Subject: Cargo drone for fire brigades, request for a design

Dear design office,

We buy equipment by tender for the country's fire and rescue services. They need a cargo drone with a winch, to bring hose, pumps and medical kit to crews on slopes, roofs and islands where a vehicle can't go. We expect to order 2,000 a year under one framework contract.

It must carry 30 kg for at least 10 minutes in the air, and 40 kg for short hops of 5 minutes. The winch must lower 40 kg through 20 m and raise it again at 0.6 m/s or better. The load must come free by itself once it stands on the ground, because nobody should walk under the rotors.

It takes off from a clear square of 3.5 by 3.5 m. For transport it must pack down by hand, without tools, and pass a van door 1.5 m wide. Four people carry it, so it may weigh no more than 75 kg ready to fly without cargo. Batteries are changed on site by one person, without tools, and no battery may weigh more than 15 kg.

The drone flies over streets and people. The failure of one motor must still allow a controlled descent, and a total loss of power must not end in free fall. It works in rain and hose spray, to IP55, and must detect obstacles ahead and behind in smoke.

Tenders are scored half on price. We aim at 22,000 euros per aircraft with its batteries. Please tell us openly where a target can't be met.

Kind regards,
Procurement, Fire and Rescue Services

## Design

**What the loads ask**

I plan 67.5 kg for the aircraft with batteries, winch and hook. The pieces as drawn add up to about 77.5 kg, so I size the lift for that. With 30 kg of cargo it takes off at 107.5 kg, or 1,055 N. Four lifting points at 500 N each give 2,000 N, which is 1.9 times the weight. The 500 N at one arm's end is the main structural load. The hook carries 40 × 9.81 = 392 N.

**Eight rotors inside 3.5 m**

| Choice | Options at the brief's limits | Decision |
|---|---|---|
| Rotors | Four single, up to 1,750 mm, 9.6 m² swept | Least power, but one dead motor loses control |
| | Eight in a flat ring, up to 1,020 mm, 6.5 m² | Survives a failure, but needs eight arms and hinges |
| | Four coaxial pairs, 1,375 mm, 5.9 m² | Taken: nine tenths of that area on four arms |
| Arm tube, 52 × 48 mm | 6061, 634 g | Adds 1.1 kg per aircraft |
| | Carbon fibre, 360 g | Taken |
| Blades | Laid-up carbon | Stiffer, but 32,000 a year by hand work break the price aim |
| | Moulded fibre-filled nylon | Taken, with less flutter margin |
| Energy | One large battery, about 23 kg | Over the 15 kg limit |
| | Two packs, about 11 kg each | Taken: leaving one out frees mass for 40 kg of cargo |

The arms point 33.7° ahead of sideways at the front and 38.8° behind it at the rear. Neighbouring pods then stand 1,444 mm apart for 1,375 mm rotors. The pods lean 7.5°, which leaves about 50 mm between the lower tips in plan.

**Turning the rotors**

Thrust and torque both rise with speed squared. Hover asks 264 N of each pair, so each motor gives 264/500 × 19 = 10.0 N m. That equals its rated 10 N m; the peak is 19. Two 6003 bearings carry 250 N of thrust against a static rating above 3 kN. Torque goes from the bell through four M5 screws to the hub plates, so the shaft's press fit carries none.

Ideal hover power is 4 × 264^1.5 / √(2 × 1.225 × 1.485) = 9.0 kW. At 60% overall efficiency that is 15 kW, or 287 A at 52.2 V.

**Arms that fold past each other**

A pod measures about 266 mm between its rotor planes, but the rear arms stand only 88 mm above the front ones. The folded arms cross, and upright hinge pins would leave them only that far apart. I tilt the front pins 14° and the rear ones 29°. Through 122° of fold, the front pods go down to 332 mm above the floor and the rear pods up to 904 mm.

At the sleeve's mouth the tube sees 500 N × 578 mm / 3,780 mm³ = 76 MPa. The tube's strength isn't specified yet; it must cover this load also at the cross bolt's holes, 24 mm further in.

Opposite each 10 mm hinge pin, a swing bolt carries a cam lever that shuts 10° past dead centre. Set screws adjust its pull to 4 kN. I estimate 6.5 kN at full thrust, still to be tested. On an M6 bolt of 20.1 mm² that is 323 MPa, against a yield of 450 MPa for A2-70. But 2.5 kN more than the set pull may open the split and load the thread by ±62 MPa each time. Its fatigue life must be worked out before release, and the pull or the bolt increased if it falls short. A proximity sensor reports the lever shut, and a plunger locks the folded arm.

**A frame without welds in the lift path**

Two extruded beams and two box cross members meet in four corner blocks. Welding would soften 6061-T6 just where the arms' moment enters, so these joints are pinned and screwed. A pod puts 500 N × 726 mm = 363 N m on two 8 mm pins 36 mm apart, or 10.1 kN each. On two 2 mm walls that is 315 MPa of bearing pressure, against about 386 MPa at yield. Four M6 screws add friction. The lighter landing frames are welded.

**Lowering 40 kg**

With the 0.6 kg hook the line carries 398 N. On a full drum it pulls at 41.75 mm radius: 398 N × 0.04175 m = 16.6 N m. The drive gives 18 N m rated, and the 20:1 reducer bears 30. The brake holds 1.5 × 20 = 30 N m. At 183 rpm the line would run at 0.80 m/s on a full drum, but only at 0.54 m/s on a bare one, at 28.25 mm radius. The drive therefore turns the drum at 210 rpm, for 0.92 and 0.62 m/s. The line turns through up to 112° over the load pin, which sees 2 × 398 × sin 56° = 660 N of its 1 kN. A hot-wire cutter frees a snagged line.

The load draws the hook's jaw onto its stop and a catch drops away. Once the load is down, a spring and a weight tip the jaw and the sling slides off.

**Pieces and processes at 2,000 a year**

| Pieces | Material | Process and what it asks |
|---|---|---|
| Beams, corner blocks, motor mounts | 6061-T6 | Extruded; one constant section each, then drilled or bored |
| Hinge fittings, motor bases and bells, controller cases | A380 | Die-cast with draft; only seats and holes are machined |
| Tray, decks, winch cheeks | 5052-H32 | Laser-cut and bent |
| Motor and hub plates | 6061-T6 | Stamped |
| Latch levers | 420 stainless | Forged, milled, hardened |
| Blades and cores | Fibre-filled PA6 | Moulded in two shots, so neither is too thick to pack |
| Nose, tail and pod covers | PC-ABS | Moulded in colour |
| Battery tubs and lids | PC-ABS V0 | Moulded |
| Drum, axle, hook stem | 6061-T6 | Turned |

The price aim decides these choices: tools are shared over thousands of pieces and machining stays on the fits. Frameless motors, reducer, brake, bearings, arm tubes, cells, radars, cameras and parachute are bought.

**Power, leads and sensing**

Each pack has 14 cells of 38 Ah and a 350 A fuse. It slides down ribbed guides onto a blind-mating socket, and two plungers lock it. One board in the centre tray feeds eight controllers. Their leads run inside the beams, through the hinges and along the tubes. Three coils in each tube store about 145 mm of slack; folding draws out 95.

One radar looks ahead from the nose. The other hangs under the rear cross rod. The tilting pilot camera weighs 55 g; with its centre within 5 mm of the axis it needs 0.003 N m, against 0.03 rated.

**Assembly and service**

The frame is pinned first, then tray, guides, winch and landing gear go on, then the equipped nose and tail. Arms arrive complete with motors and controllers. Propellers, hook and packs come last. Controllers plug in at both ends, and a pod's covers come off with two screws each.

**Check against the brief**

The stronger motors, the mass savings and the larger current path for each pack, all asked for below, aren't in the model that follows yet, and it can't be released without them.

| Target | Verdict |
|---|---|
| 30 kg, 10 min | To be tested; 80% of 3.97 kWh at 15 kW gives 12.7 min |
| 40 kg, 5 min | Missed: one pack's charge gives about 6.3 min, but its 350 A fuse leaves too little for gusts or a dead motor |
| Winch: 40 kg, 20 m, 0.6 m/s | Height met: with the hook 20 m down, about 0.8 m of the 21 m cord stays on the drum; load to be tested, with 8% of rated torque in hand before friction, so the motor may have to grow; speed to be tested: 210 rpm gives 0.62 m/s with the line out, and asks 20 × 210 = 4,200 rpm of the motor's 4,700 |
| Load frees itself | To be tested |
| 3.5 m square | Met: about 3.08 × 2.84 m |
| Van door 1.5 m, no tools | To be tested, as is carrying by four; folded pod centres lie at most 364 mm off the centreline |
| 75 kg | Missed: about 77.5 kg, since castings and moulded blades come out heavy. Eight motors of 1.34 kg, made over a third stronger to pass the 13.4 N m below, may add more than 3.6 kg, so over 6 kg must come out of castings, corner blocks, motor mounts and cells. The cells can give 2.5 kg of it at most: an eighth off their 20.3 kg leaves 5.5 min on one pack |
| Battery 15 kg, changed by one person without tools | Mass met at about 11.3 kg; the change to be tested |
| One motor out | Missed with these motors: the partner gives 250 N of the 264 N for hover, and only at peak torque. The opposite pair must ease off and the other two lift more; at best six motors then share the 1,055 N, at 176 N and 176/250 × 19 = 13.4 N m each. Each motor must hold more than that for the whole descent, which adds mass |
| Total power loss | To be tested; the parachute is rated for 120 kg. Its trigger must fire without the drone's supply, and it must open in less than the 20 m or so at which the drone winches; neither is shown yet |
| IP55 | To be tested |
| Obstacles in smoke | To be tested |
| 2,000 a year | Processes chosen for it; capacity to be tested |
| 22,000 euros | Not costed; bought units, tools and assembly time must be priced before we can tender |

Besides the arm tube's strength and the swing bolt's fatigue life, three weak spots remain. On one pack, the 350 A fuse leaves only a fifth over hover current, so full thrust isn't available. The pack's fuse and all that carries its current, up to and including the power board, must be resized for gusts and a dead motor at low charge, and the cells tested at that current. Hover at full mass uses all of the motors' rated torque; the stronger ones must leave a reserve, with each pair still capped at 500 N. I estimate that blade flutter starts at 2,750 rpm or more in normally moist nylon, but perhaps at 2,300 when soaked. Full thrust needs about 1,950 rpm, yet an unloaded motor would reach 2,500, and about 2,800 on a full pack at 58.8 V. The controllers therefore cap rotor speed at 2,000 rpm, 13% under the soaked estimate. The blades must still be spun wet before any flight, and the cap must stay safely below the flutter found. If that cuts into full thrust, the blades must be stiffer.

design.py (build123d, millimetres) builds the pieces and their assembly, and ends with product, the parts list, where each made piece names the folder of its shop programs. Part 1 of 5:

FILE: design.py
"""Cargo drone: eight rotors in coaxial pairs on four folding arms, two batteries and a winch.

The nose points to -x. "end" is -1 at the front and 1 at the rear; "side" is -1 on the left (-y) and 1 on the right.
"""
import math
from collections import defaultdict
from itertools import product as every

from build123d import *


FRONT, REAR, LEFT, RIGHT = -1, 1, -1, 1

# Frame
BEAM_PITCH, BEAM_Z = 10, 553  # the beams rise toward the tail; height of their middle at x = 0
BEAM_Y, BEAM_W, BEAM_H, BEAM_WALL = 165, 25, 60, 2
BEAM_ENDS = (-335, 305)
BEAM_RAIL, BEAM_RAIL_AT, BEAM_DUCT, POST_RAIL = 7, 17, 11, 6  # tapped rails inside both walls, with the cable duct between them
DUCT_MOUTHS, DUCT_MOUTH_D = (-7, 18), 19  # where the arm harnesses leave the tray
CROSS_X = {FRONT: 312, REAR: 282}
CROSS_W, CROSS_H, CROSS_WALL, CROSS_HALF = 40, 60, 2, 148
CROSS_ROWS, CROSS_PIN_D, CROSS_PIN_L = (101, 137), 8, 55
CROSS_BOLTS = [(y, z) for y in CROSS_ROWS for z in (-21, 21)]
CORNER_BOLTS = {FRONT: (-10, 4), REAR: (-10, 10)}  # along the beam from the cross member, clear of the cable duct
CORNER_FOOT = {FRONT: 454, REAR: 545}
CORNER_H, CORNER_OUT, CORNER_IN, CORNER_CHEEK, CORNER_FORK_Y, CORNER_FACE, CORNER_TAPER = 88, 31, 25, 8, 94, 34, 17
SLIP = 0.15  # play on each side of an extrusion in its fork
POST_LONG, POST_SHORT, POST_W, POST_GAP, POST_WALL, POST_BEND = 115, 34, 25, 54, 5, 7.5
POST_SPOTS = {LEFT: {"Long": 110, "Short": -148}, RIGHT: {"Long": -162, "Short": 96}}

# Arms
ROOT_X, ROOT_Y = {FRONT: 304, REAR: 251}, 220
ARM_Z = {FRONT: 493, REAR: 581}
ARM_SWEEP = {FRONT: 33.7, REAR: 38.8}
ARM_REACH = 752  # root face to rotor axis
ARM_D, ARM_BORE, BOND_GAP = 52, 48, 0.2
HINGE_ROLL = {FRONT: -14, REAR: 29}  # the front arms fold low and the rear ones over them
FOLD = 122
ROOT_L, ROOT_R, ROOT_WALL, ROOT_FLOOR = 50, 33, 4.5, 7
ROOT_PCD, ROOT_PILOT, ROOT_DUCT = 42, 25, 19
PIN_Y, PIN_D, LUG_R, LUG_HALF, PIN_HALF, LUG_STOCK = 46, 10, 12, 18, 27.5, 0.65
BUSH_D, BUSH_L, BUSH_FLANGE = 12, 10, 18
PLUNGER_D, PLUNGER_THREAD, PLUNGER_L, PLUNGER_STROKE = 6, 10, 9, 7  # index plungers lock the folded arms and the batteries
FOLD_LOCK = (-16.5, 6)  # counted from the hinge pin
SLEEVE_L, SLEEVE_R, SLEEVE_NECK, SLEEVE_BAND, SLEEVE_DRAFT = 124, 31, 20, 56, 0.75
SPINE_Y, SPINE_W, LOCK_SENSOR_X, LOCK_STUD_X = -32.5, 10, 68, 113  # a flat rib under the lever carries its sensor and the stud of its safety catch
TUBE_SEAT, SLEEVE_BOLT_X, SLEEVE_FLAT = 30, 100, 29
LATCH_Y, LATCH_PIN_X = -46, -14
LATCH_SEAT_X, ANVIL_Z, ANVIL_HALF = 16, 7.5, 4.2  # the cam runs in a PTFE-coated shoe on two set screws, which set its pull to 4 kN after painting
GUSSET_TOP, GUSSET_KNEE, GUSSET_TOE, GUSSET_R = -43, -36.5, -25, 6  # gussets lead the latch's pull from its lugs into the sleeve, under the shoe and the cam
GUSSET_BACK, GUSSET_CORES, GUSSET_CORE_D, GUSSET_CORE_L = 37.6, [(-32, -10.5), (-32, 10.5)], 5, 9  # their backs follow the barrel and their feet are cored
SHOE_T, SHOE_W, SHOE_HALF, SHOE_LIP, SHOE_SCREW_Z = 3, 10, 18, 0.6, 14.5
CAM_R, CAM_THROW, CAM_PAST, CAM_BITE = 10.5, 1.5, 10, 0.04  # the cam shuts 10 degrees past dead centre
LEVER_FREE, LEVER_OPEN, BOLT_OPEN, SAFETY_BEND = 90, 96, 30, 8
LEVER_HALF, LEVER_SLOT, LEVER_TAIL, LEVER_BACK = 10, 7, 68, -4
LEVER_X = LATCH_SEAT_X + CAM_R + CAM_THROW * math.cos(math.radians(CAM_PAST)) - CAM_BITE

# Pods
POD_ROLL = 7.5
MOUNT_W, MOUNT_H, MOUNT_END = 58, 64, 75
MOUNT_RAW, MOUNT_LEAD = 51, 0.6  # the bore is extruded under size, then bored to its bond gap with a lead-in
MOUNT_START = {FRONT: -174, REAR: -155}
PLATE_T, PLATE_BOLT_X = 4, 66
PLATE_SPACER_D = 10  # the plates' bolts tighten on spacers that are bonded through mount and tube
ESC_X, ESC_L, ESC_W, ESC_H, ESC_WALL, ESC_FIN, ESC_LID = -127, 94, 58, 34, 2.2, 6, 2
ESC_SCREWS = [(x, y) for x in (-21, 38) for y in (-20.5, 20.5)]
ESC_BOARD, ESC_BOARD_Z, ESC_INLET_X, ESC_INLET_D = (86, 50), 29.4, -10.5, 22
ESC_SEAL_D, ESC_SEAL_X, PAD_T = 26, -7.5, 3  # the gap pad is squeezed by a fifth
ESC_VENT = (-24, 20)
BANK_BOARD, BANK_X, BANK_Z = (37, 49), 15.5, 3
LAMP_X, LAMP_L, LAMP_W = -38, 14, 44
COWL_WALL, COWL_SCREWS = 2, [(-42, -23), (-42, 23)]
COWL_ROWS = [(0, 88, 22, 72, 76, 58, 78), (42, 84, 22, 70, 74, 52, 78), (80, 69, 20, 64, 52, 40, 64)]  # height, nose, half its flat, half width, rear corner x and y, back

# Motors; z = 0 is the face of the motor plate
STATOR_D, STATOR_H, STATOR_BORE, STATOR_Z, STATOR_TEETH = 100, 33, 72, 26, 36
RING_D, RING_BORE, RING_TOP, MAGNETS = 114, 108, 66, 42
BASE_PCD, BASE_PILOT, BASE_WEB, BASE_TOP = 56, 40, 12, 64
SHAFT_D, SHAFT_HEAD, BEARING_D, BEARING_W, LOW_BEARING = 17, 22, 35, 10, 4  # seats for two 6003 bearings
BEARING_PRESS = 0.02  # every bearing's housing is so much under its outer ring
BELL_TOP, BELL_DECK, BELL_PART, BELL_WINDOWS, HUB_PCD = 87, 80, 69, 8, 40
CAP_D, CAP_WALL = 148, 1.8

# Rotors
ROTOR_D, BLADE_PIVOT, BLADE_ROOT_R, BLADE_ROOT_T = 1375, 48, 21, 10.8
HUB_T, HUB_W, WASHER_T = 4, 46, 0.5
HUB_GAP = BLADE_ROOT_T + 2 * WASHER_T + 0.2  # a disc spring takes up this play and presses on the blade with 250 N
BLADE_EDGE, BLADE_SWING = 0.8, (-112, 118)  # back and forward, until the shank meets the hub
BLADE_BUSH_D, BLADE_BUSH_L, SHIM_D, SHIM_T = 14, 10, 20, 0.3
CORE_SHARES, CORE_START, CORE_GATE = {0.05: 0.2, 0.18: 0.38, 0.36: 0.3, 0.58: 0}, 19, 0.22  # how much of the blade's thickness its core takes, along the chord
BLADE_ROWS = [(14, 12, 26, 9.6, 0, 0), (34, 15, 38, 9.6, 2, -0.3), (72, 20, 58, 10.6, 15, -0.5), (130, 28, 84, 10.4, 20, 0), (200, 30, 90, 9.4, 17, 1), (300, 27, 80, 8.1, 13, 3),
              (420, 22, 65, 6.4, 10, 6), (540, 15, 50, 4.6, 8, 10), (605, 8, 36, 3.2, 7, 13), (ROTOR_D / 2 - BLADE_PIVOT, -4, 18, 2, 6, 15)]
STOW_FOLD, STOW_ANGLES = 86, {FRONT: (180, 180), REAR: (180, 190)}  # folded blades point so far from their arm's heading, upper and lower
ROTOR_ANGLES = {(FRONT, LEFT): (-128, 170), (FRONT, RIGHT): (177, 104), (REAR, LEFT): (-45, -118), (REAR, RIGHT): (-36, -13)}  # upper, lower

# Landing gear
FOOT_X, FOOT_Y, FOOT_R = {FRONT: 379, REAR: 416}, 227, 13.5
GEAR_LEAN, LEG_RAKE = 7, {FRONT: 9, REAR: 11.5}
LEG_D, ROD_D, RAIL_D, BRACE_D, TUBE_WALL = 30, 25.4, 24, 20, 2
LEG_START, ROD_START, ROD_LAP = {FRONT: 234, REAR: 304}, 6, 100  # along the leg from the middle of its foot
LEG_BOLTS = {FRONT: (10, 88), REAR: (12, 48)}
BRACE_AT, AERIAL_AT, TEE_AT = {FRONT: 260, REAR: 408}, {FRONT: 298, REAR: 376}, 199  # the aerials stay 35 and more under the lower rotors
LEG_PLATE_T = 6
TEE_ANGLE, TEE_WALL, TEE_UP, TEE_DOWN, TEE_BRANCH, TEE_GAP, TEE_EAR = 116, 2.8, 24, 37, 50, 0.5, 6.5
TEE_SCREWS = [(-20, -4), (20.5, 12.5), (20, -32)]
RAIL_LOW, RAIL_HIGH, RAIL_MID, RAIL_TOP, RAIL_SLOPE, RAIL_BEND, RAIL_START = 151, 268, 15, 200, 58, 50, 21
COLLAR_L, COLLAR_WALL, COLLAR_EAR, COLLAR_FACE, COLLAR_SLIT = 32, 3, 25, 6, 2
RADAR_D, RADAR_L, RADAR_RIM, RADAR_Y, RADAR_DROP = 110, 134, 10, -14, 75  # the rear radar lies across the aircraft, under the cross rod
RADAR_HAT, RADAR_BOSS, RADAR_FLANGE, RADAR_PCD, RADAR_WALL, RADAR_PLUG = 30, 52, 88, 76, 3, (-35, 0)
RADAR_BOLTS, RADAR_DRAFT = (7, 20), 1

# Centre tray and batteries
TRAY_X, TRAY_Z, TRAY_L, TRAY_H, SHEET = 22, 490, 168, 128, 2
TRAY_W = 2 * (BEAM_Y - SHEET)
BAY_X, BAY_Z, BAY_L, BAY_W, BAY_T = -239, 464, 74, 2 * BEAM_Y, 1
HANGER_X, HANGER_W, HANGER_DROP = (-35, 44), 26, 84
POWER_BOARD, POWER_POSTS, STANDOFF_D, STANDOFF_H = (100, 200), [(x, y) for x in (-42, 42) for y in (-65, 65)], 7.2, 16
LID_SCREW_Y, LID_SKIRT, TRAY_GROMMETS, BUS_GROMMET = 120, 14, [(-64, 140), (64, -140), (64, -112)], (-50, 146)
BATTERY_X = {FRONT: -143, REAR: 187}
TUB_W, TUB_L, TUB_H, TUB_R, TUB_WALL, TUB_RIB = 106, 270, 238, 20, 2.5, 3
TUB_FLARE = (TUB_H - TUB_RIB) * math.tan(math.radians(1))
PACK_SEAL, PACK_SCREWS = 2, [(x, y) for x in (-52.8, 52.8) for y in (-139, 139)]
PACK_LID_Z, PACK_LIP = TUB_H + 1.35, 3.5  # the lid lands on four bosses, with its foam seal squeezed by a third
PACK_LID_H, PACK_BOARD_Z, PLUG_Z, PLUG_W, SOCKET_H = 30, 14, 188, 64, 36
PACK_BOARD, PACK_POSTS, HANDLE_SPAN = (84, 170), [(x, y) for x in (-36, 36) for y in (-62, 62)], 140
GUIDE_W, GUIDE_DROP, GUIDE_OFF, GUIDE_WALL, GUIDE_PLAY = 96, 180, 20, 3, 0.3
RUNNER_X, RUNNER_W, RUNNER_DRAFT = 25, 13, 0.55  # a tapered runner on each end of the tub, on the plug's side, slides in a groove of the guide
LOCK_PLAY, PLUG_PLAY = 1, 1.5  # over the lid's rim and under the plug: the pack stands on its ledges alone
SINK_AT, SINK_L, SINK_W, SINK_FOOT, SINK_BASE, SINK_FIN, SINK_FINS = (0, -34), 66, 36, 16.4, 13.6, 10, 7
GUIDE_SCREWS = [(x, y) for x in (-RUNNER_X, RUNNER_X) for y in (-19.5, 19.5)]
BOARD_T, POWER_T, BOARD_CORNER = 1.6, 3.8, 3

# Nose and tail; heights count from the deck's floor
DECK_Z, DECK_FLOOR, DECK_FOLD = {FRONT: 410, REAR: 515}, {FRONT: (210, 108), REAR: (168, 76)}, {FRONT: 90, REAR: 100}
DECK_SCREW_Y, HOOD_WALL, CHUTE_FOOT = 118, 2.5, 32
GASKET_T, GASKET_GAP, HOOD_BOSS = 3, 2, 7.5  # the covers land on bosses, with their foam squeezed by a third
# Depth; half width and height of the bottom; half width, foot and head of the flank; half width and height of the top
HOOD_ROWS = {FRONT: [(0, 124, 0.5, 130, 40, 155, 88, 212), (112, 120, 3, 126, 42, 135, 84, 182), (146, 96, 30, 112, 60, 125, 76, 160), (165, 66, 68, 82, 80, 110, 60, 130)],
             REAR: [(0, 102, 1, 136, 70, 150, 96, 200), (80, 98, 16, 133, 77, 145, 92, 185), (98, 92, 25, 126, 81, 130, 86, 165), (108, 80, 37, 108, 85, 120, 76, 145)]}
HOOD_EARS = {FRONT: [(134, 18), (116, 189)], REAR: [(120, 18), (123, 181)]}
PAN_PLAN = {FRONT: [(-14, -125, 14), (122, -125, 12), (122, -46, 8), (62, -46, 8), (62, 46, 8), (122, 46, 8), (122, 125, 12), (-14, 125, 14)],
            REAR: [(-56, -100, 12), (102, -100, 12), (102, 100, 12), (-56, 100, 12)]}
PAN_DEPTH, PAN_WALL, PAN_RIB, PAN_GATE = {FRONT: 26, REAR: 16}, 2.2, 1.2, (24, 0)
PAN_SCREWS = {FRONT: [(x, y) for x in (20, 72) for y in (-92, 92)], REAR: [(x, y) for x in (20, 62) for y in (-70, 70)]}
PAN_DRAINS, PAN_PANEL, PAN_VENT_X, PAN_VENTS = [(90, -78), (90, 78)], (36, 82, -78, 78, 10), -32, (-64, -36, 36, 64)  # under the tail
BRACKET_T, ANTENNA_Y, ANTENNA_Z, ANTENNA_REACH = 3, 166, {FRONT: 456, REAR: 548}, {FRONT: 60, REAR: 56}
FLIGHT_BOARD, FLIGHT_X, FLIGHT_POSTS = (56, 96), 48, [(x, y) for x in (-23, 23) for y in (-43, 43)]
STOP_BUTTON_X, PACK_BUTTON_Y, BUTTON_HOLE = 16, -105, 7.2
STEREO_Z, STEREO_BASE, SENSOR_X, CAMERA_X, CAMERA_DROP, CAMERA_LEAD_Y = 95, 100, 110, 94, 28, 42

# Winch; x and y as seen from the left, z along the drum toward the left
WINCH_X, WINCH_Z, WINCH_HALF, CHEEK_T = 60, 378, 40, 3
DRUM_D, DRUM_FLANGE, DRUM_HALF, BED_HALF, FLANGE_HALF, DRUM_WEB, OUTPUT_D = 54, 98, 38, 27, 30.5, (12, 30), 14
LINE_D, LINE_L, COIL_D = 2.5, 20000, 86  # from a fixed fairlead the line heaps up in the middle of the drum
WINCH_RATIO = 20
LINE_X, ROLLER_D, ROLLER_Y = -78, 22, 44
SHROUD = [(54, -54, 42), (54, 70, 8), (-104, 70, 8), (-104, -12, 8), (-60, -12, 6), (-46, -54, 34)]
SHROUD_DRAIN = 5  # under the drum, for the water that a wet line brings in
WINCH_TIES, WINCH_BOLTS, WINCH_BOLT_Y = [(46, 62), (-96, 62), (-96, -4)], (-93, 25), 58
WINCH_CAP, WINCH_CAP_R, WINCH_CAP_EARS = 102, 34, [(45, 45), (-45, 45), (0, -56)]
MOTOR_CAP_H, DRIVER_CAP_H, WINCH_GLAND, LOAD_LEAD = 52, 36, (3, 24), (-13, 24)
WINCH_BOARD, WINCH_POSTS = (72, 72), [(x, y) for x in (-28, 28) for y in (-28, 28)]
REDUCER_PCD, AXLE_PCD, WIRE_WAY, WIRE_WAY_D = 80, 37, (35.5, -35), 9
HOOK_Z, HOOK_TURN, HOOK_D, HOOK_BORE, HOOK_H, HOOK_SPOKE = 284, 114, 168, 132, 32, 5
CLEVIS_L, CLEVIS_H, CLEVIS_HALF, JAW_T, JAW_PIVOT = 56, 62, 10, 8, 46
JAW_STOP_R, JAW_LOADED, JAW_OPEN = 12, -8, 80  # the jaw rests on its catch at 0
SLING_SEAT, WEIGHT_AT, WEIGHT_D, WEIGHT_L = (-13, -47), (43, 16), 16, 12  # counted from the jaw's pivot
CLEVIS_MITRE, SPRING_POST = 15, (-14, 36)  # the clevis is cut back to let a sling out
JAW_WIRE, JAW_COIL_R, JAW_COIL_H = 1.2, 7.5, 7.2  # the spring opens the jaw with 210 N mm, and with 90 at its stop
CATCH_AT, CATCH_T, CATCH_BACK, CATCH_HANG, CATCH_BARB = (16, 38), 5, 14, 42, 2.6


# Sketches and features that many pieces use

CUT, KEEP = Mode.SUBTRACT, Mode.INTERSECT
PITCH = {2: 0.4, 3: 0.5, 4: 0.7, 5: 0.8, 6: 1, 8: 1.25, 10: 1.5, 12: 1.75}
CLEAR = {3: 3.4, 4: 4.5, 5: 5.5, 6: 6.6, 8: 9, 10: 11}
UP, DOWN = (0, 0, 1), (0, 0, -1)


def sin(degrees):
    return math.sin(math.radians(degrees))


def cos(degrees):
    return math.cos(math.radians(degrees))


def tan(degrees):
    return math.tan(math.radians(degrees))


def circle_of(count, pcd, first=45):
    return [(pcd / 2 * cos(first + k * 360 / count), pcd / 2 * sin(first + k * 360 / count)) for k in range(count)]


def box(x0, x1, y0, y1, r=0):
    return [(x0, y0, r), (x1, y0, r), (x1, y1, r), (x0, y1, r)]


def rect(w, h, r=0, x=0, y=0):
    return box(x - w / 2, x + w / 2, y - h / 2, y + h / 2, r)


def spun(points, angle):
    return [(x * cos(angle) - y * sin(angle), x * sin(angle) + y * cos(angle), *r) for x, y, *r in points]


def both_sides(points):
    """Completes an outline that is symmetric about its second axis."""
    return points + [(-x, *rest) for x, *rest in reversed(points)]


def outline(points, inset=0):
    """A sketch through corners (x, y) or (x, y, radius), drawn inset inside them."""
    if sum(a[0] * b[1] - a[1] * b[0] for a, b in zip(points, points[1:] + points[:1])) < 0:
        points = points[::-1]
    corners = []
    for before, here, after in zip(points[-1:] + points[:-1], points, points[1:] + points[:1]):
        into, out = (Vector(here[:2]) - Vector(before[:2])).normalized(), (Vector(after[:2]) - Vector(here[:2])).normalized()
        turn = math.atan2(into.cross(out).Z, into.dot(out))
        inward = Vector(UP).cross(into + out).normalized()
        tip = Vector(here[:2]) + inward * (inset / math.cos(turn / 2))
        radius = max(here[2] - math.copysign(1, turn) * inset, 0.3) if len(here) > 2 and here[2] else 0
        run = radius * abs(math.tan(turn / 2))
        corners.append([tip - into * run, tip + inward * math.copysign(radius / math.cos(turn / 2) - radius, turn), tip + out * run] if radius else [tip])
    with BuildSketch(mode=Mode.PRIVATE) as sketch:
        with BuildLine():
            for corner, following in zip(corners, corners[1:] + corners[:1]):
                if len(corner) == 3:
                    ThreePointArc(*corner)
                if (following[0] - corner[-1]).length > 1e-6:
                    Line(corner[-1], following[0])
        make_face()
    return sketch.sketch.face()


def level(axis, at):
    """The sketch plane square to an axis; its coordinates are the other two axes in their order."""
    return {"X": Plane.YZ.offset(at), "Y": Plane.XZ.offset(-at), "Z": Plane.XY.offset(at)}[axis]


def pad(outlines, start, stop, draft=0, axis="Z", mode=Mode.ADD, inset=0):
    """Extrudes one outline or several from start to stop; with draft they narrow toward stop."""
    outlines = outlines if isinstance(outlines[0], list) else [outlines]
    way = Vector(*(float(axis == name) for name in "XYZ")) * math.copysign(1, stop - start)
    faces = [level(axis, start) * outline(points, inset) for points in outlines]
    extrude([face if face.normal_at().dot(way) > 0 else -face for face in faces], abs(stop - start), taper=draft, mode=mode)


def rounded_pad(points, start, stop, draft, r, mode=Mode.ADD, inset=0):
    """A pad or pocket whose edges at stop are rounded."""
    with BuildPart(mode=Mode.PRIVATE) as block:
        pad(points, start, stop, draft, inset=inset)
        fillet(block.edges().group_by(Axis.Z)[-1 if stop > start else 0], r)
    add(block.part, mode=mode)


def posts(spots, d, start, stop, draft=0, axis="Z", mode=Mode.ADD):
    """Round bosses or holes from start to stop; with draft they narrow toward stop."""
    way = Vector(*(float(axis == name) for name in "XYZ")) * (stop - start)
    with Locations(*(Plane(level(axis, start).from_local_coords(tuple(spot)), z_dir=way) for spot in spots)):
        if draft:
            Cone(d / 2, d / 2 - way.length * tan(draft), way.length, align=(Align.CENTER, Align.CENTER, Align.MIN), mode=mode)
        else:
            Cylinder(d / 2, way.length, align=(Align.CENTER, Align.CENTER, Align.MIN), mode=mode)


def disc(d, start, stop, draft=0, axis="Z", mode=Mode.ADD):
    posts([(0, 0)], d, start, stop, draft, axis, mode)


def turned(profile, axis="Z", mode=Mode.ADD):
    """Revolves corners (radius, place along the axis) about Z or X."""
    revolve((Plane.XZ if axis == "Z" else Plane.YX) * outline(profile), Axis.Z if axis == "Z" else Axis.X, mode=mode)


def hole(at, along, d, depth, **more):
    return {"at": list(at), "along": list(along), "d": d, "depth": depth, **more}


def tapped(at, along, size, length):
    return hole(at, along, round(size - PITCH[size], 1), length + 3 * PITCH[size], tap=size, tap_depth=length)


def tapped_through(at, along, size, wall):
    return tapped(at, along, size, math.ceil(wall + 2.1 * PITCH[size]))


def tapped_fine(at, along, size, pitch, wall):
    length = math.ceil(wall + 2.1 * pitch)
    return hole(at, along, size - pitch, length + 3 * pitch, tap=size, tap_depth=length, pitch=pitch)


def reamed(at, along, d, depth):
    return hole(at, along, round(d - 0.2, 1), depth, ream=d)


def drill(holes):
    """Drilled holes with their points; threads stand at their major diameter."""
    kinds = defaultdict(list)
    for h in holes:
        kinds[h.get("ream", h["d"]) / 2, h["depth"], h.get("tap", 0) / 2, h.get("tap_depth")].append(Plane(tuple(h["at"]), z_dir=tuple(h["along"])))
    for (r, depth, thread_r, thread_l), planes in kinds.items():
        mouth = [(thread_r, 0), (thread_r, thread_l), (r, thread_l)] if thread_r else [(r, 0)]
        with BuildPart(mode=Mode.PRIVATE) as bit:
            turned([(0, 0), *mouth, (r, depth), (0, depth + r / tan(59))])
        with Locations(*planes):
            add(bit.part, mode=CUT)


def drilled(blank, holes):
    with BuildPart() as piece:
        add(blank)
        drill(holes)
    return piece.part


def pierced(points, holes=(), windows=()):
    """A flat outline with round holes (x, y, d) and windows."""
    with BuildSketch(mode=Mode.PRIVATE) as sketch:
        add(outline(points))
        for x, y, d in holes:
            with Locations((x, y)):
                Circle(d / 2, mode=CUT)
        for window in windows:
            add(outline(window), mode=CUT)
    return sketch.sketch.face()


def flange(start, stop, height, holes=(), angle=90, corner=4):
    """A flange folded up from the edge start-stop, which has the base on its left. Its holes count from the edge's middle and from the base's underside."""
    return {"start": start, "stop": stop, "height": height, "holes": list(holes), "angle": angle, "corner": corner}


def sheet(t, points, holes=(), flanges=(), windows=(), drilled=()):
    """A sheet metal piece, bent at an inside radius of one thickness."""
    return {"t": t, "points": points, "holes": list(holes), "flanges": list(flanges), "windows": list(windows), "drilled": list(drilled)}


def flange_face(fold, t):
    half = math.dist(fold["start"], fold["stop"]) / 2
    return pierced([(-half, 2 * t), (half, 2 * t), (half, fold["height"], fold["corner"]), (-half, fold["height"], fold["corner"])], fold["holes"])


def folded(plan):
    t = plan["t"]
    with BuildPart() as piece:
        extrude(pierced(plan["points"], plan["holes"], plan["windows"]), t, dir=UP)
        for fold in plan["flanges"]:
            start, stop = Vector(fold["start"]), Vector(fold["stop"])
            along, middle = (stop - start).normalized(), (start + stop) / 2
            knee = Axis(middle + Vector(0, 0, 2 * t), -along)
            out = along.cross(Vector(UP))
            revolve(Plane(middle, x_dir=along, z_dir=out) * outline(rect((stop - start).length, t, y=t / 2)), knee, fold["angle"])
            flat = Plane(middle - out * 2 * t, x_dir=along, z_dir=DOWN) * flange_face(fold, t)
            extrude(flat.rotate(knee, fold["angle"]), t, dir=Vector(UP) * cos(fold["angle"]) - out * sin(fold["angle"]))
        drill(plan["drilled"])
    return piece.part


def bare_board(size, *holes, t=BOARD_T):
    with BuildPart() as board:
        extrude(pierced(rect(*size, BOARD_CORNER), [(x, y, d) for spots, d in holes for x, y in spots]), t, dir=UP)
    return board.part


# Frames of reference

def frame(origin, x=(1, 0, 0), z=UP):
    return Plane(Vector(origin), x_dir=Vector(x), z_dir=Vector(z)).location


def spot(place, *point):
    return (place * Pos(*point)).position


def way(place, *direction):
    return spot(place, *direction) - place.position


def beam_height(x):
    return BEAM_Z + x * tan(BEAM_PITCH)


def beam_frame(side):
    return Pos(0, side * BEAM_Y, BEAM_Z) * Rot(0, -BEAM_PITCH, 0)


def corner_frame(end, side):
    return Pos(end * CROSS_X[end], side * BEAM_Y, CORNER_FOOT[end])


def arm_frame(end, side):
    return frame((end * ROOT_X[end], side * ROOT_Y, ARM_Z[end]), (end * sin(ARM_SWEEP[end]), side * cos(ARM_SWEEP[end]), 0))


def hinge_frame(end, side):
    """x along the arm from the hinge's split, y toward its pin, z along the pin."""
    return arm_frame(end, side) * Pos(ROOT_L, 0, 0) * Rot(HINGE_ROLL[end] if end == side else 180 - HINGE_ROLL[end], 0, 0)


def pod_frame(end, side):
    return arm_frame(end, side) * Pos(ARM_REACH, 0, 0) * Rot(end * side * POD_ROLL, 0, 0)


def gear_frame(side):
    """The plane of one side's legs and rail: x as the aircraft's, y up the plane from the feet."""
    return Pos(0, side * FOOT_Y, FOOT_R) * Rot(90 + side * GEAR_LEAN, 0, 0)


def tee_frame(end, side):
    """y up the leg, x toward the rail."""
    return gear_frame(side) * Pos(end * FOOT_X[end], 0, 0) * Rot(0, 0, end * LEG_RAKE[end]) * Pos(0, TEE_AT, 0) * Rot(0, 90 + end * 90, 0)


def leg_frame(end, side):
    """z up the leg from its foot, y level."""
    up = way(tee_frame(end, side), 0, 1, 0)
    return frame((end * FOOT_X[end], side * FOOT_Y, FOOT_R), Vector(UP) - up * up.Z, up)


def brace_frame(end):
    leg = leg_frame(end, RIGHT)
    middle, up = spot(leg, 0, 0, BRACE_AT[end]), way(leg, *UP)
    return frame((middle.X, 0, middle.Z), (up.Z, 0, -up.X), (up.X, 0, up.Z))


def deck_frame(end):
    """x outward from the corner blocks, z up from the deck's floor."""
    return frame((end * (CROSS_X[end] + CORNER_OUT), 0, DECK_Z[end]), (end, 0, 0))


def floor_frame(end):
    """The underside of a deck's floor."""
    return deck_frame(end) * Pos(2 * SHEET, 0, 2 * SHEET) * Rot(0, 90 - DECK_FOLD[end], 0) * Pos(-2 * SHEET, 0, -2 * SHEET)


# Motors and rotors

BEARING_SEAT = (BEARING_D - BEARING_PRESS) / 2
BEARING_SHOULDER = 16.4
SPACER_D, SPACER_BORE, SPACER_L = 20, 17.2, BASE_TOP - LOW_BEARING - 2 * BEARING_W  # it backs the upper inner ring while the shaft is pressed in
BASE_HOLES = [tapped_through((x, y, 0), UP, 6, BASE_WEB + 2) for x, y in circle_of(4, BASE_PCD)]
BASE_TOP_CUTS = [[(STATOR_BORE / 2 - 0.03, STATOR_Z), (42, STATOR_Z), (42, 60), (STATOR_BORE / 2 - 1.53, 60), (STATOR_BORE / 2 - 0.03, 58.5)],
                 [(10, BASE_TOP - BEARING_W), (BEARING_SEAT, BASE_TOP - BEARING_W), (BEARING_SEAT, BASE_TOP - 0.5), (BEARING_SEAT + 1.5, BASE_TOP + 1), (10, BASE_TOP + 1)]]
BASE_FOOT_CUTS = [[(BASE_PILOT / 2 - 0.1, 0), (42, 0), (42, -4), (BASE_PILOT / 2 - 1.5, -4), (BASE_PILOT / 2 - 0.1, -2.6)],
                  [(10, BASE_TOP - 8), (BEARING_SHOULDER, BASE_TOP - 8), (BEARING_SHOULDER, LOW_BEARING + BEARING_W), (BEARING_SEAT, LOW_BEARING + BEARING_W), (BEARING_SEAT, -2.5), (BEARING_SEAT + 1.5, -4), (10, -4)]]


def motor_base_casting():
    with BuildPart() as casting:
        # Bearing tube, web and stator seat, with stock on the seats
        turned([(16.4, -3), (20.4, -3), (20.7, BASE_WEB - 2, 1), (37.7, BASE_WEB - 2, 1), (37.8, BASE_WEB), (37.4, STATOR_Z + 0.5), (36.9, STATOR_Z + 1), (36.4, STATOR_Z + STATOR_H), (33.4, STATOR_Z + STATOR_H),
                (32.2, BASE_WEB + 2, 1), (21, BASE_WEB + 2, 1), (20.1, BASE_TOP), (16.4, BASE_TOP), (15.5, 30.5)])
        pad(box(-5, 5, 37, 37.8), BASE_WEB - 1.5, BASE_WEB + 1.5)  # land of the gate
        pad([spun([(19, -6), (BASE_PCD / 2 + 6, -6, 5.5), (BASE_PCD / 2 + 6, 6, 5.5), (19, 6)], 45 + 90 * k) for k in range(4)], BASE_WEB - 2, -0.5, 2)  # feet
        posts(circle_of(4, BASE_PCD), 4.4, -0.5, BASE_WEB + 2, 1.5, mode=CUT)
        posts(circle_of(4, 54, 0), 8, BASE_WEB - 2, BASE_WEB + 2, 3, mode=CUT)  # drains
    return casting.part


def make_motor_base():
    with BuildPart() as base:
        add(motor_base_casting())
        for cut in BASE_TOP_CUTS + BASE_FOOT_CUTS:
            turned(cut, mode=CUT)
        drill(BASE_HOLES)
    return base.part


BELL_HOLES = [tapped((x, y, BELL_TOP), DOWN, 5, 12) for x, y in circle_of(4, HUB_PCD)]
BELL_CUTS = [[(RING_BORE / 2 - 0.03, RING_TOP), (60, RING_TOP), (60, 60), (RING_BORE / 2 - 1.53, 60), (RING_BORE / 2 - 0.03, 61.5)],
             [(0, BASE_TOP - 1), (SHAFT_D / 2 + 1.3, BASE_TOP - 1), (SHAFT_D / 2, BASE_TOP + 0.3), (SHAFT_D / 2, BELL_TOP + 1), (0, BELL_TOP + 1)]]
BELL_WINDOW = [(31, -7, 3), (47, -13, 3), (47, 13, 3), (31, 7, 3)]


def motor_bell_casting():
    with BuildPart() as casting:
        turned([(8, BASE_TOP), (11.2, BASE_TOP), (12, 76.5, 1), (27.5, 76.5), (51.2, BELL_PART), (51.6, 61), (54.4, 61), (54.6, RING_TOP - 0.5), (RING_D / 2 - 0.15, RING_TOP - 0.5), (RING_D / 2, BELL_PART),
                (RING_D / 2 - 0.1, 71), (28, BELL_DECK), (12.6, BELL_DECK), (12.2, BELL_TOP), (7.3, BELL_TOP)])
        pad(box(-4, 4, RING_D / 2 - 1, RING_D / 2), BELL_PART - 1.3, BELL_PART + 1.3)  # land of the gate
        posts(circle_of(4, HUB_PCD), 11, BELL_DECK, BELL_TOP, 3)
        posts(circle_of(4, HUB_PCD), 11, 76.5, 72, 4)
        posts(circle_of(4, HUB_PCD), 3.7, 72, BELL_TOP, 2, mode=CUT)
        pad([spun(BELL_WINDOW, (k + 0.5) * 360 / BELL_WINDOWS) for k in range(BELL_WINDOWS)], BELL_PART - 1, BELL_TOP, 3, mode=CUT)
    return casting.part


def make_motor_bell():
    with BuildPart() as bell:
        add(motor_bell_casting())
        for cut in BELL_CUTS:
            turned(cut, mode=CUT)
        drill(BELL_HOLES)
    return bell.part


JOURNAL_R = SHAFT_D / 2 + 0.004  # k5
SHAFT_PRESS, SHAFT_BORE, SHAFT_HOLLOW = 0.04, 12.5, 84  # the bell is trapped between the head and a bearing, and this fit carries no torque
SHAFT_PROFILE = [(SHAFT_D / 2 - 0.5, 0), (JOURNAL_R, 1), (JOURNAL_R, BASE_TOP + 0.5), ((SHAFT_D + SHAFT_PRESS) / 2, BASE_TOP + 1.5), ((SHAFT_D + SHAFT_PRESS) / 2, BELL_TOP), (SHAFT_HEAD / 2, BELL_TOP), (SHAFT_HEAD / 2, BELL_TOP + 3.5)]
CLIP_GROOVE_D, CLIP_GROOVE_W = 16.2, 1.1  # DIN 471 for a shaft of 17


def make_motor_shaft():
    with BuildPart() as shaft:
        turned([(0, 0), *SHAFT_PROFILE, (0, SHAFT_PROFILE[-1][1])])
        drill([hole((0, 0, 0), UP, SHAFT_BORE, SHAFT_HOLLOW)])
        turned(box(CLIP_GROOVE_D / 2, SHAFT_D, LOW_BEARING - CLIP_GROOVE_W, LOW_BEARING), mode=CUT)
    return shaft.part


def make_bearing_spacer():
    with BuildPart() as spacer:
        turned(box(SPACER_BORE / 2, SPACER_D / 2, 0, SPACER_L))
    return spacer.part


def make_stator():
    with BuildPart() as stator:
        with BuildSketch(Plane.XY.offset(STATOR_Z)):
            Circle(STATOR_D / 2)
            Circle(STATOR_BORE / 2, mode=CUT)
            with PolarLocations(STATOR_D / 2 - 4, STATOR_TEETH, 180 / STATOR_TEETH):
                Rectangle(12, 1.6, mode=CUT)
        extrude(amount=STATOR_H)
        for face, head in ((STATOR_Z, STATOR_Z - 5), (STATOR_Z + STATOR_H, STATOR_Z + STATOR_H + 5)):  # the coils' heads
            turned([(39.5, face), (48, face), (48, head, 3), (39.5, head, 3)])
    return stator.part


def make_magnet_ring():
    with BuildPart() as ring:
        turned(box(RING_BORE / 2, RING_D / 2, STATOR_Z - 2, RING_TOP))
        with BuildSketch(Plane.XY.offset(STATOR_Z)):
            with PolarLocations(STATOR_D / 2 + 2.6, MAGNETS):
                Rectangle(4, 6.4)
        extrude(amount=STATOR_H)
    return ring.part


CAP_UNDERSIDE = [(14, 0), (29, 0), (57.5, -7), (CAP_D / 2 - 3, -8), (CAP_D / 2, -8)]


def make_rain_cap():
    with BuildPart() as cap:
        turned([*CAP_UNDERSIDE, *((r - 0.1 * (r == CAP_D / 2), z + CAP_WALL) for r, z in reversed(CAP_UNDERSIDE))])
        turned([(27, CAP_WALL), (28.6, CAP_WALL), (28.4, BELL_TOP - BELL_DECK), (27.2, BELL_TOP - BELL_DECK)])  # the hub plate bears on this collar
        pad([spun(box(10, 25.7, -5.7, 5.7, 4), 45 + 90 * k) for k in range(4)], 0, CAP_WALL, mode=CUT)  # keyed on the bell's four bosses
    return cap.part


HUB_PLATE = sheet(HUB_T, rect(2 * BLADE_PIVOT + 38, HUB_W, 19), [(0, 0, SHAFT_HEAD + 0.2)],
                  drilled=[hole((x, y, HUB_T), DOWN, CLEAR[5], HUB_T + 1) for x, y in circle_of(4, HUB_PCD)] + [reamed((x, 0, HUB_T), DOWN, 10.05, HUB_T + 2) for x in (-BLADE_PIVOT, BLADE_PIVOT)])


def make_hub_plate():
    return folded(HUB_PLATE)


SPACER_GATE = (20.5, 14)


def make_hub_spacer():
    with BuildPart() as spacer:
        disc(35, 0, HUB_GAP, 1.5)
        posts(circle_of(4, HUB_PCD), 12.5, 0, HUB_GAP, 1.5)
        pad(rect(2, 4, 0, SPACER_GATE[0] - 1, SPACER_GATE[1]), 0, 2)  # land of the gate
        disc(28, HUB_GAP, 0, 3, mode=CUT)
        posts(circle_of(4, HUB_PCD), 6.5, HUB_GAP, 0, 2.5, mode=CUT)
    return spacer.part


def blade_line(row, hand, share, face=0):
    """A point of a section, share of the chord behind the leading edge: on the camber line, or on the upper (1) or lower (-1) face."""
    span, lead, chord, thick, twist, rise = row
    y = lead - share * chord
    camber = 4 * share * (1 - share) * chord * 0.04 * min(twist / 8, 1)
    half = BLADE_EDGE / 2 + (thick - BLADE_EDGE) / 2 * 3.65 * share ** 0.5 * (1 - share) ** 2.2
    return Vector(span, hand * y, rise + y * tan(twist) + camber + face * half)


def lens(upper, lower, shares):
    return Face(Wire([Edge.make_spline(upper, parameters=list(shares)), Edge.make_line(upper[-1], lower[-1]), Edge.make_spline(lower, parameters=list(shares)), Edge.make_line(lower[0], upper[0])]))


def blade_section(row, hand):
    shares = (0, 0.06, 0.18, 0.36, 0.58, 0.8, 1)
    return lens(*([blade_line(row, hand, share, face) for share in shares] for face in (1, -1)), shares)


CORE_ROWS = [(CORE_START, *(a + (b - a) / 4 for a, b in zip(BLADE_ROWS[0][1:], BLADE_ROWS[1][1:]))), *BLADE_ROWS[1:-2]]


def core_section(row, hand):
    return lens(*([blade_line(row, hand, share) + Vector(0, 0, face * max(part * row[3], BLADE_EDGE + 0.2) / 2) for share, part in CORE_SHARES.items()] for face in (1, -1)), CORE_SHARES)


def core_with_pips(hand):
    with BuildPart() as core:
        loft([core_section(row, hand) for row in CORE_ROWS], ruled=True)
        with BuildPart(mode=Mode.PRIVATE) as pip:  # pips centre it in the second mould
            for face in (-1, 1):
                pad(rect(3, 3), 0, face * 7, 2)
        with Locations(*(blade_line(row, hand, share) - Vector(10, 0, 0) for row, share in every(CORE_ROWS[3:], (0.15, 0.42)))):
            add(pip.part)
    return core.part


def make_blade_core(hand):
    """The thick blade is moulded in two shots, so that neither is too thick to pack"""
    with BuildPart() as core:
        add(core_with_pips(hand))
        loft([blade_section(row, hand) for row in BLADE_ROWS], mode=KEEP)
    return core.part


def core_gate_scar(hand):
    x, y, z = blade_line(CORE_ROWS[0], hand, CORE_GATE)
    with BuildPart() as scar:
        pad(rect(4.2, 2.6, 0, y, z), x - 0.1, x + 0.1, axis="X")
    return scar.part


BLADE_HOLES = [reamed((0, 0, BLADE_ROOT_T / 2), DOWN, BLADE_BUSH_D, BLADE_ROOT_T + 2)]


def blade_outside(hand):
    """hand 1 turns anticlockwise, seen from above."""
    half = BLADE_ROOT_T / 2
    with BuildPart() as blade:
        loft([blade_section(row, hand) for row in BLADE_ROWS])
        turned([(6.6, 0), (6.7, -half), (BLADE_ROOT_R - 0.2, -half), (BLADE_ROOT_R, 0), (BLADE_ROOT_R - 0.2, half), (6.7, half)])
        pad(box(-BLADE_ROOT_R, 2 - BLADE_ROOT_R, -2.5, 2.5), -1.5, 1.5)  # land of the gate
        for face in (-1, 1):  # the root is cored from both faces, and sunk for the spring's shim
            pad([spun([(10.6, -3, 1), (17.8, -6.2, 1.5), (17.8, 6.2, 1.5), (10.6, 3, 1)], 45 * k + 22.5) for k in range(8)], face * half, face * 1.8, 2, mode=CUT)
            disc(SHIM_D + 0.4, face * half, face * (half - SHIM_T), 3, mode=CUT)
    return blade.part


def make_blade(hand):
    with BuildPart() as blade:
        add(blade_outside(hand))
        add([core_with_pips(hand), core_gate_scar(hand)], mode=CUT)
        drill(BLADE_HOLES)
    return blade.part


# Pods

def mount_voids():
    void = [(6.5, 30.2), (24.5, 30.2, 1), (24.5, 14.4), (20.1, 20.1), (13.6, 25), (6.5, 27.7)]
    return [[(sy * y, sz * z, *r) for y, z, *r in void] for sy in (-1, 1) for sz in (-1, 1)]


def mount_section():
    face = [(MOUNT_W / 2, MOUNT_H / 2, 2), (4.5, MOUNT_H / 2), (3.5, MOUNT_H / 2 - 2.5, 1)]  # a groove runs along the top and the bottom
    return pierced(both_sides([(y, -z, *r) for y, z, *r in reversed(face)] + face), [(0, 0, MOUNT_RAW)], mount_voids())


MOUNT_HOLES = [hole((x, 0, MOUNT_H / 2), DOWN, PLATE_SPACER_D + BOND_GAP, MOUNT_H + 1) for x in (-PLATE_BOLT_X, PLATE_BOLT_X)]
for face in (-1, 1):
    MOUNT_HOLES += [hole((x, y, face * MOUNT_H / 2), (0, 0, -face), 11, 4.5) for x, y in circle_of(4, BASE_PCD)]
    MOUNT_HOLES += [hole((ESC_X + ESC_INLET_X, face * MOUNT_W / 2, 0), (0, -face, 0), ESC_INLET_D, 8)]
    MOUNT_HOLES += [tapped((x, face * MOUNT_W / 2, z), (0, -face, 0), 3, 6.5) for x, z in [(ESC_X + x, z) for x, z in ESC_SCREWS] + COWL_SCREWS]


def make_motor_mount(end):
    with BuildPart() as mount:
        extrude(level("X", MOUNT_START[end]) * mount_section(), MOUNT_END - MOUNT_START[end], dir=(1, 0, 0))
        r, start = (ARM_D + BOND_GAP) / 2, MOUNT_START[end]
        turned([(0, start), (r + MOUNT_LEAD, start), (r, start + MOUNT_LEAD), (r, MOUNT_END - MOUNT_LEAD), (r + MOUNT_LEAD, MOUNT_END), (0, MOUNT_END)], "X", CUT)
        drill(MOUNT_HOLES)
    return mount.part


MOTOR_PLATE = sheet(PLATE_T, both_sides([(30, -33, 20), (MOUNT_END, -14, 6), (MOUNT_END, 14, 6), (30, 33, 20)]),
                    [(0, 0, BASE_PILOT), *((x, y, CLEAR[6]) for x, y in circle_of(4, BASE_PCD) + [(-PLATE_BOLT_X, 0), (PLATE_BOLT_X, 0)])])


def make_motor_plate():
    return folded(MOTOR_PLATE)


def cowl_section(row, sign, inset):
    z, nose, flat, half, corner_x, corner_y, back = row
    ridge, widest, corner = (nose - 2.5 - inset, flat - inset * 0.3), (0, half - inset), (inset * 0.9 - corner_x, corner_y - inset * 0.8)
    with BuildSketch(Plane.XY.offset(sign * z), mode=Mode.PRIVATE) as section:
        with BuildLine():
            Polyline((inset - back, 0), (nose - inset, 0), ridge)
            TangentArc(widest, ridge, tangent=(1, 0))
            TangentArc(widest, corner, tangent=(-1, 0))
            TangentArc((inset - back, 0), corner, tangent=(tan(1.2), 1))
        make_face()
    return section.sketch.face()


def cowl_body(inset):
    with BuildPart() as body:
        loft([cowl_section(row, -1, inset) for row in COWL_ROWS[:0:-1]] + [cowl_section(row, 1, inset) for row in COWL_ROWS], ruled=True)
    return body.part


COWL_WINDOW = [(-1, -33.6), (30, -32.5), (30, -14), (58, -13), (58, 13), (30, 14), (30, 32.5), (-1, 33.6)]  # for the mount and the phase leads


def make_pod_cover():
    with BuildPart() as cover:
        add(cowl_body(0))
        with BuildPart(mode=CUT):
            add(cowl_body(COWL_WALL))
            posts(COWL_SCREWS, 12.6, 80, MOUNT_W / 2, 1, "Y", CUT)
        posts(COWL_SCREWS, 9, 80, MOUNT_W / 2 + COWL_WALL, 1, "Y", CUT)  # screw wells
        posts(COWL_SCREWS, CLEAR[3], MOUNT_W / 2 + COWL_WALL, MOUNT_W / 2, 0, "Y", CUT)
        pad(box(COWL_ROWS[0][1] - 1, COWL_ROWS[0][1], 0, 1.4), -2, 2)  # land of the gate
        pad(COWL_WINDOW, -62, -90, axis="X", mode=CUT)
    return cover.part


ESC_PHASES, PHASE_HOLE = [(y, 21) for y in (-7.5, 0, 7.5)], 5.5
ESC_HOLES = [hole((ESC_L / 2 + 1, y, z), (-1, 0, 0), PHASE_HOLE, 6) for y, z in ESC_PHASES]
ESC_VENTS = [frame((ESC_VENT[0], sign * (ESC_W / 2 - (ESC_VENT[1] - ESC_LID) * tan(2)), ESC_VENT[1]), z=(0, sign * cos(2), sin(2))) for sign in (-1, 1)]
ESC_HOLES += [tapped_through(vent.position, way(vent, *DOWN), 3, ESC_WALL) for vent in ESC_VENTS]
ESC_FINS, ESC_FIN_PITCH = 12, 6


def controller_casting():
    floor = ESC_H - ESC_WALL
    with BuildPart() as case:
        rounded_pad(rect(ESC_L, ESC_W, 5), ESC_LID, ESC_H, 2, 1.5)
        rounded_pad(rect(ESC_L, ESC_W, 5), ESC_LID, floor, 2, 1, mode=CUT, inset=ESC_WALL)
        fins = [40 - k * ESC_FIN_PITCH for k in range(ESC_FINS)]
        pad([rect(2.4, 32 if any(abs(x - sx) < 5.5 for sx, _ in ESC_SCREWS) else 52, x=x) for x in fins], ESC_H, ESC_H + ESC_FIN, 3)
        posts(ESC_SCREWS, 7, floor, ESC_BOARD_Z, 5)
        posts(ESC_SCREWS, 3.7, ESC_BOARD_Z, ESC_H, 2.5, mode=CUT)
        pad(rect(LAMP_L - 6, LAMP_W - 8, 2, x=LAMP_X), floor, ESC_H, 3, mode=CUT)
    return case.part


def make_controller_case():
    return drilled(controller_casting(), ESC_HOLES)

def make_controller_lid():
    with BuildPart() as lid:
        pad(rect(ESC_L, ESC_W, 5), 0, ESC_LID, 1)
        pad(rect(ESC_L, ESC_W, 5), ESC_LID, ESC_LID + 2.5, 3, inset=ESC_WALL + 0.2)  # lip
        pad(rect(ESC_L, ESC_W, 5), ESC_LID + 2.5, ESC_LID, 1, mode=CUT, inset=ESC_WALL + 1.5)
        posts(ESC_SCREWS, 7.2, ESC_LID, ESC_BOARD_Z - BOARD_T, 0.7)
        posts(ESC_SCREWS, 4, 0, ESC_BOARD_Z - BOARD_T, 0.6, mode=CUT)
        pad([rect(BANK_BOARD[0] - 6, 2, 0, BANK_X, y) for y in (-15, 15)], ESC_LID, BANK_Z, 3)  # the capacitor board is bedded on these ribs
        posts([(ESC_INLET_X, 0)], ESC_SEAL_D, 0, ESC_LID, 1, mode=CUT)
    return lid.part


def make_lamp_lens():
    with BuildPart() as lens:
        pad(rect(LAMP_L, LAMP_W, 4), 0, ESC_FIN, 8)
        pad(box(LAMP_L / 2 - 1, LAMP_L / 2, -1, 1), 0, 1)  # land of the gate
        pad(rect(LAMP_L, LAMP_W, 4), 0, ESC_FIN - 2, 8, mode=CUT, inset=2)
    return lens.part


# Arm hinges; x runs along the arm from the split

def lug(points, z0, z1, draft=1.2):
    """A cast lug of this outline, which thins both ways from the split."""
    far, lean = 60, 60 * tan(draft)
    with BuildPart() as plate:
        pad(points, z0, z1)
        pad([(-far, z0 + lean), (0, z0), (far, z0 + lean), (far, z1 - lean), (0, z1), (-far, z1 - lean)], -80, 80, axis="Y", mode=KEEP)
    return plate.part


FORK_HALF = LUG_HALF + 1.1  # the sleeve's lug, a bush's flange and play
ROOT_HOLES = [reamed((0, PIN_Y, PIN_HALF), DOWN, PIN_D + 0.02, 2 * PIN_HALF + 2), reamed((LATCH_PIN_X, LATCH_Y, 13), DOWN, 6.02, 28)]
ROOT_HOLES += [tapped_fine((FOLD_LOCK[0], PIN_Y + FOLD_LOCK[1], face * PIN_HALF), (0, 0, -face), PLUNGER_THREAD, 1, PIN_HALF - FORK_HALF) for face in (-1, 1)]
EAR_TOP = PIN_Y + 14.6


def root_casting():
    with BuildPart() as casting:
        inner = ROOT_R - ROOT_WALL
        turned([(ROOT_R, 0), (ROOT_R - ROOT_L * tan(1), -ROOT_L, 1.5), (ROOT_PILOT / 2 - 0.1, -ROOT_L), (ROOT_PILOT / 2 - 0.3, -ROOT_L - 3), (ROOT_DUCT / 2, -ROOT_L - 3),
                (ROOT_DUCT / 2 + 0.4, ROOT_FLOOR - ROOT_L, 1), (inner - (ROOT_L - ROOT_FLOOR) * tan(1.5), ROOT_FLOOR - ROOT_L, 1), (inner, 0)], "X")
        with BuildPart():
            eye = [(0, PIN_Y - LUG_R - 0.4), (LUG_R, PIN_Y - LUG_R, 11.5), (LUG_R, EAR_TOP - 0.4, 11.5), (0, EAR_TOP), (-25, EAR_TOP - 0.6, 8)]
            ear, boss = [(0, 10), *eye, (-27, 38), (-42, 24), (-42, 11)], [(0, 29), *eye, (-27, 38), (-27, 29.6)]
            stop = LATCH_Y + LATCH_PIN_X * tan(BOLT_OPEN) - 3 / cos(BOLT_OPEN)
            fork = [(0, -28), (0, stop - 3.5), (-5, stop - 3.3), (-21, LATCH_Y - 6, 6), (-44, -29)]
            pad([(0, stop), (0, stop - 3.5), (-5, stop - 3.3), (-5, stop - 0.2)], -6, 6)  # the swing bolt falls open against this bridge
            for face in (-1, 1):
                add(lug(ear, *sorted((face * (FORK_HALF - LUG_STOCK), face * (FORK_HALF + 6.5)))))
                add(lug(boss, *sorted((face * (FORK_HALF - LUG_STOCK), face * (PIN_HALF + LUG_STOCK)))))
                add(lug(fork, *sorted((face * 4.7, face * 10.15))))
                add(lug([(0, 20), (0, ROOT_R - 0.02), (-18, ROOT_R - 0.02 - 18 * tan(1)), (-24, 20)], *sorted((face * 9, face * 16))))  # the folded arm's heels land here
            turned([(0, 0), (inner + 1, 0), (inner, -ROOT_L), (0, -ROOT_L)], "X", CUT)
        pad(box(-3, 0, -5, 5), ROOT_R - 2, ROOT_R)  # land of the gate
        posts(circle_of(4, ROOT_PCD), 7.1, ROOT_FLOOR - ROOT_L, -ROOT_L, 2.5, "X", CUT)
    return casting.part


def make_root_fitting():
    with BuildPart() as root:
        add(root_casting())
        pad([box(ROOT_R, 70, -FORK_HALF, FORK_HALF), box(ROOT_R, 70, PIN_HALF, 40), box(ROOT_R, 70, -40, -PIN_HALF)], -ROOT_L, 20, axis="X", mode=CUT)
        drill(ROOT_HOLES)
    return root.part


def sleeve_radius(x):
    return SLEEVE_R - (x - SLEEVE_NECK) * tan(SLEEVE_DRAFT)


HEEL = (-4.75, 17.3)  # counted from the pin; meets the root's barrel when the arm is folded
SPINE = Pos(0, SPINE_Y, 0) * Rot(0, 0, SLEEVE_DRAFT) * Rot(90, 0, 0)
SHOE_X = LATCH_SEAT_X - SHOE_T
SLEEVE_BORE = [(0, TUBE_SEAT), ((ARM_D + BOND_GAP) / 2, TUBE_SEAT), ((ARM_D + BOND_GAP) / 2, SLEEVE_L - 0.8), ((ARM_D + BOND_GAP) / 2 + 1.8, SLEEVE_L + 1), (0, SLEEVE_L + 1)]
SLEEVE_HOLES = [reamed((0, PIN_Y, LUG_HALF), DOWN, BUSH_D, 2 * LUG_HALF + 2), reamed((SLEEVE_BOLT_X, 0, SLEEVE_FLAT), DOWN, 6.02, 2 * SLEEVE_FLAT + 2)]
SLEEVE_HOLES += [hole((x, PIN_Y + y, LUG_HALF), DOWN, PLUNGER_D + 0.2, 2 * LUG_HALF + 1) for x, y in spun([FOLD_LOCK], -FOLD)]
SLEEVE_HOLES += [tapped_fine(spot(SPINE, x, 0, 0), way(SPINE, *DOWN), size, 0.5, 6) for x, size in ((LOCK_SENSOR_X, 5), (LOCK_STUD_X, 3))]
SLEEVE_HOLES += [tapped_through((0, LATCH_Y, z), (1, 0, 0), 5, SHOE_X - 1) for z in (-ANVIL_Z, ANVIL_Z)]
SLEEVE_HOLES += [tapped_through((0, LATCH_Y, z), (1, 0, 0), 3, 6) for z in (-SHOE_SCREW_Z, SHOE_SCREW_Z)]


def gusset_cores(mode=Mode.ADD):
    posts(GUSSET_CORES, GUSSET_CORE_D, 0, GUSSET_CORE_L, 3, "X", mode)


def sleeve_casting():
    with BuildPart() as casting:
        turned([(ROOT_R, 0), (ROOT_R - 0.3, 13), (SLEEVE_R, SLEEVE_NECK), (sleeve_radius(SLEEVE_BAND) + 0.2, SLEEVE_BAND), (sleeve_radius(SLEEVE_BAND), SLEEVE_BAND),
                (sleeve_radius(SLEEVE_L), SLEEVE_L), (0, SLEEVE_L), (0, 0)], "X")
        ear = [(0, 22), (0, PIN_Y - LUG_R - 0.4), (-LUG_R, PIN_Y - LUG_R, 11.5), (-LUG_R, PIN_Y + 3, 9), (HEEL[0], PIN_Y + HEEL[1]), (0, PIN_Y + HEEL[1] + 0.2), (19, PIN_Y + HEEL[1] - 0.3, 6), (30, ROOT_R, 16), (50, 24), (50, 23)]
        gusset = [(0, -22), (0, GUSSET_TOP), (SHOE_X - 1, GUSSET_TOP + 0.3, 1), (SHOE_X - 1, GUSSET_KNEE, GUSSET_R), (SLEEVE_BAND, GUSSET_TOE), (SLEEVE_BAND, -22)]
        spine = [Plane.YZ.offset(x) * outline(box(SPINE_Y + x * tan(SLEEVE_DRAFT), -25, -half, half)) for x, half in ((8, SPINE_W / 2 + 1), (SLEEVE_L, SPINE_W / 2 - 1))]
        loft(spine, ruled=True)
        pad([(0, -28), (0, LATCH_Y + 3.02), (5, LATCH_Y + 3.15), (5, -28)], -4, 4)  # the swing bolt lies on this saddle
        pad(box(0, 3, -6, 6), ROOT_R - 2, ROOT_R)  # land of the gate
        for face in (-1, 1):
            add(lug(ear, *sorted((face * (LUG_HALF + 1 - BUSH_L), face * (LUG_HALF + LUG_STOCK)))))
            add(lug([(0, -28), (0, LATCH_Y - 6), (SHOE_X - 1, LATCH_Y - 5.6, 1.5), (SHOE_X - 1, -29)], face * ANVIL_Z - ANVIL_HALF, face * ANVIL_Z + ANVIL_HALF))
            add(lug([(0, LATCH_Y + 5), (0, LATCH_Y - 5), (6, LATCH_Y - 4.8, 1), (6, LATCH_Y + 4.8, 1)], *sorted((face * ANVIL_Z, face * (SHOE_HALF + 0.3)))))
        with BuildPart():
            for face in (-1, 1):
                add(lug(gusset, *sorted((face * (ANVIL_Z - ANVIL_HALF), face * (SHOE_HALF + 0.3)))))
            turned([(0, 0), (50, 0), (50, SHOE_X - 1), (GUSSET_BACK, SHOE_X - 1, GUSSET_R), (SLEEVE_R, SLEEVE_BAND), (0, SLEEVE_BAND)], "X", KEEP)
        gusset_cores(CUT)
        turned([(0, 0), (ROOT_R - ROOT_WALL, 0), (26, TUBE_SEAT - 4), (ARM_BORE / 2 - 0.4, TUBE_SEAT - 2), (ARM_BORE / 2 - 0.5, TUBE_SEAT + 0.5), (24.4, TUBE_SEAT + 0.5), (25.7, SLEEVE_L), (0, SLEEVE_L)], "X", CUT)
    return casting.part


def make_hinge_sleeve():
    with BuildPart() as sleeve:
        add(sleeve_casting())
        turned(SLEEVE_BORE, "X", CUT)
        pad([box(ROOT_R, 70, LUG_HALF, 25), box(ROOT_R, 70, -25, -LUG_HALF)], -20, 55, axis="X", mode=CUT)
        pad([rect(34, 16, 8, SLEEVE_BOLT_X, face * (SLEEVE_FLAT + 8)) for face in (-1, 1)], -12, 40, axis="Y", mode=CUT)  # seats of the cross bolt
        drill(SLEEVE_HOLES)
    return sleeve.part


def shoe_plan():
    """A horseshoe, open toward the side that the bolt swings in from."""
    half = [(5, -SHOE_W / 2 - 2.5, 2), (9, -SHOE_W / 2, 2), (SHOE_HALF, -SHOE_W / 2, 3), (SHOE_HALF, SHOE_W / 2, 3), (LEVER_SLOT / 2, SHOE_W / 2, 1), (LEVER_SLOT / 2, -LEVER_SLOT / 2, 3)]
    return pierced(both_sides(half), [(x, 0, CLEAR[3]) for x in (-SHOE_SCREW_Z, SHOE_SCREW_Z)])


def make_cam_shoe():
    """Its hollow spreads the cam's load and keeps the swing bolt from swinging out."""
    with BuildPart() as shoe:
        extrude(shoe_plan(), SHOE_T + SHOE_LIP, dir=UP)
        posts([(0, SHOE_T + CAM_R + 0.1)], 2 * CAM_R + 0.2, -SHOE_HALF, SHOE_HALF, axis="X", mode=CUT)
        pad([rect(8, SHOE_W + 2, x=sign * (SHOE_SCREW_Z + 0.5)) for sign in (-1, 1)], SHOE_T - 0.2, SHOE_T + SHOE_LIP, mode=CUT)
    return shoe.part


CAM_CENTRE = (-CAM_THROW * cos(CAM_PAST), -CAM_THROW * sin(CAM_PAST))
LEVER_HOLES = [reamed((0, 0, LEVER_HALF), DOWN, BUSH_D, 2 * LEVER_HALF + 2), tapped((LEVER_TAIL, LEVER_BACK, 0), (0, 1, 0), 4, 9)]
LEVER_SLOT_END = 11
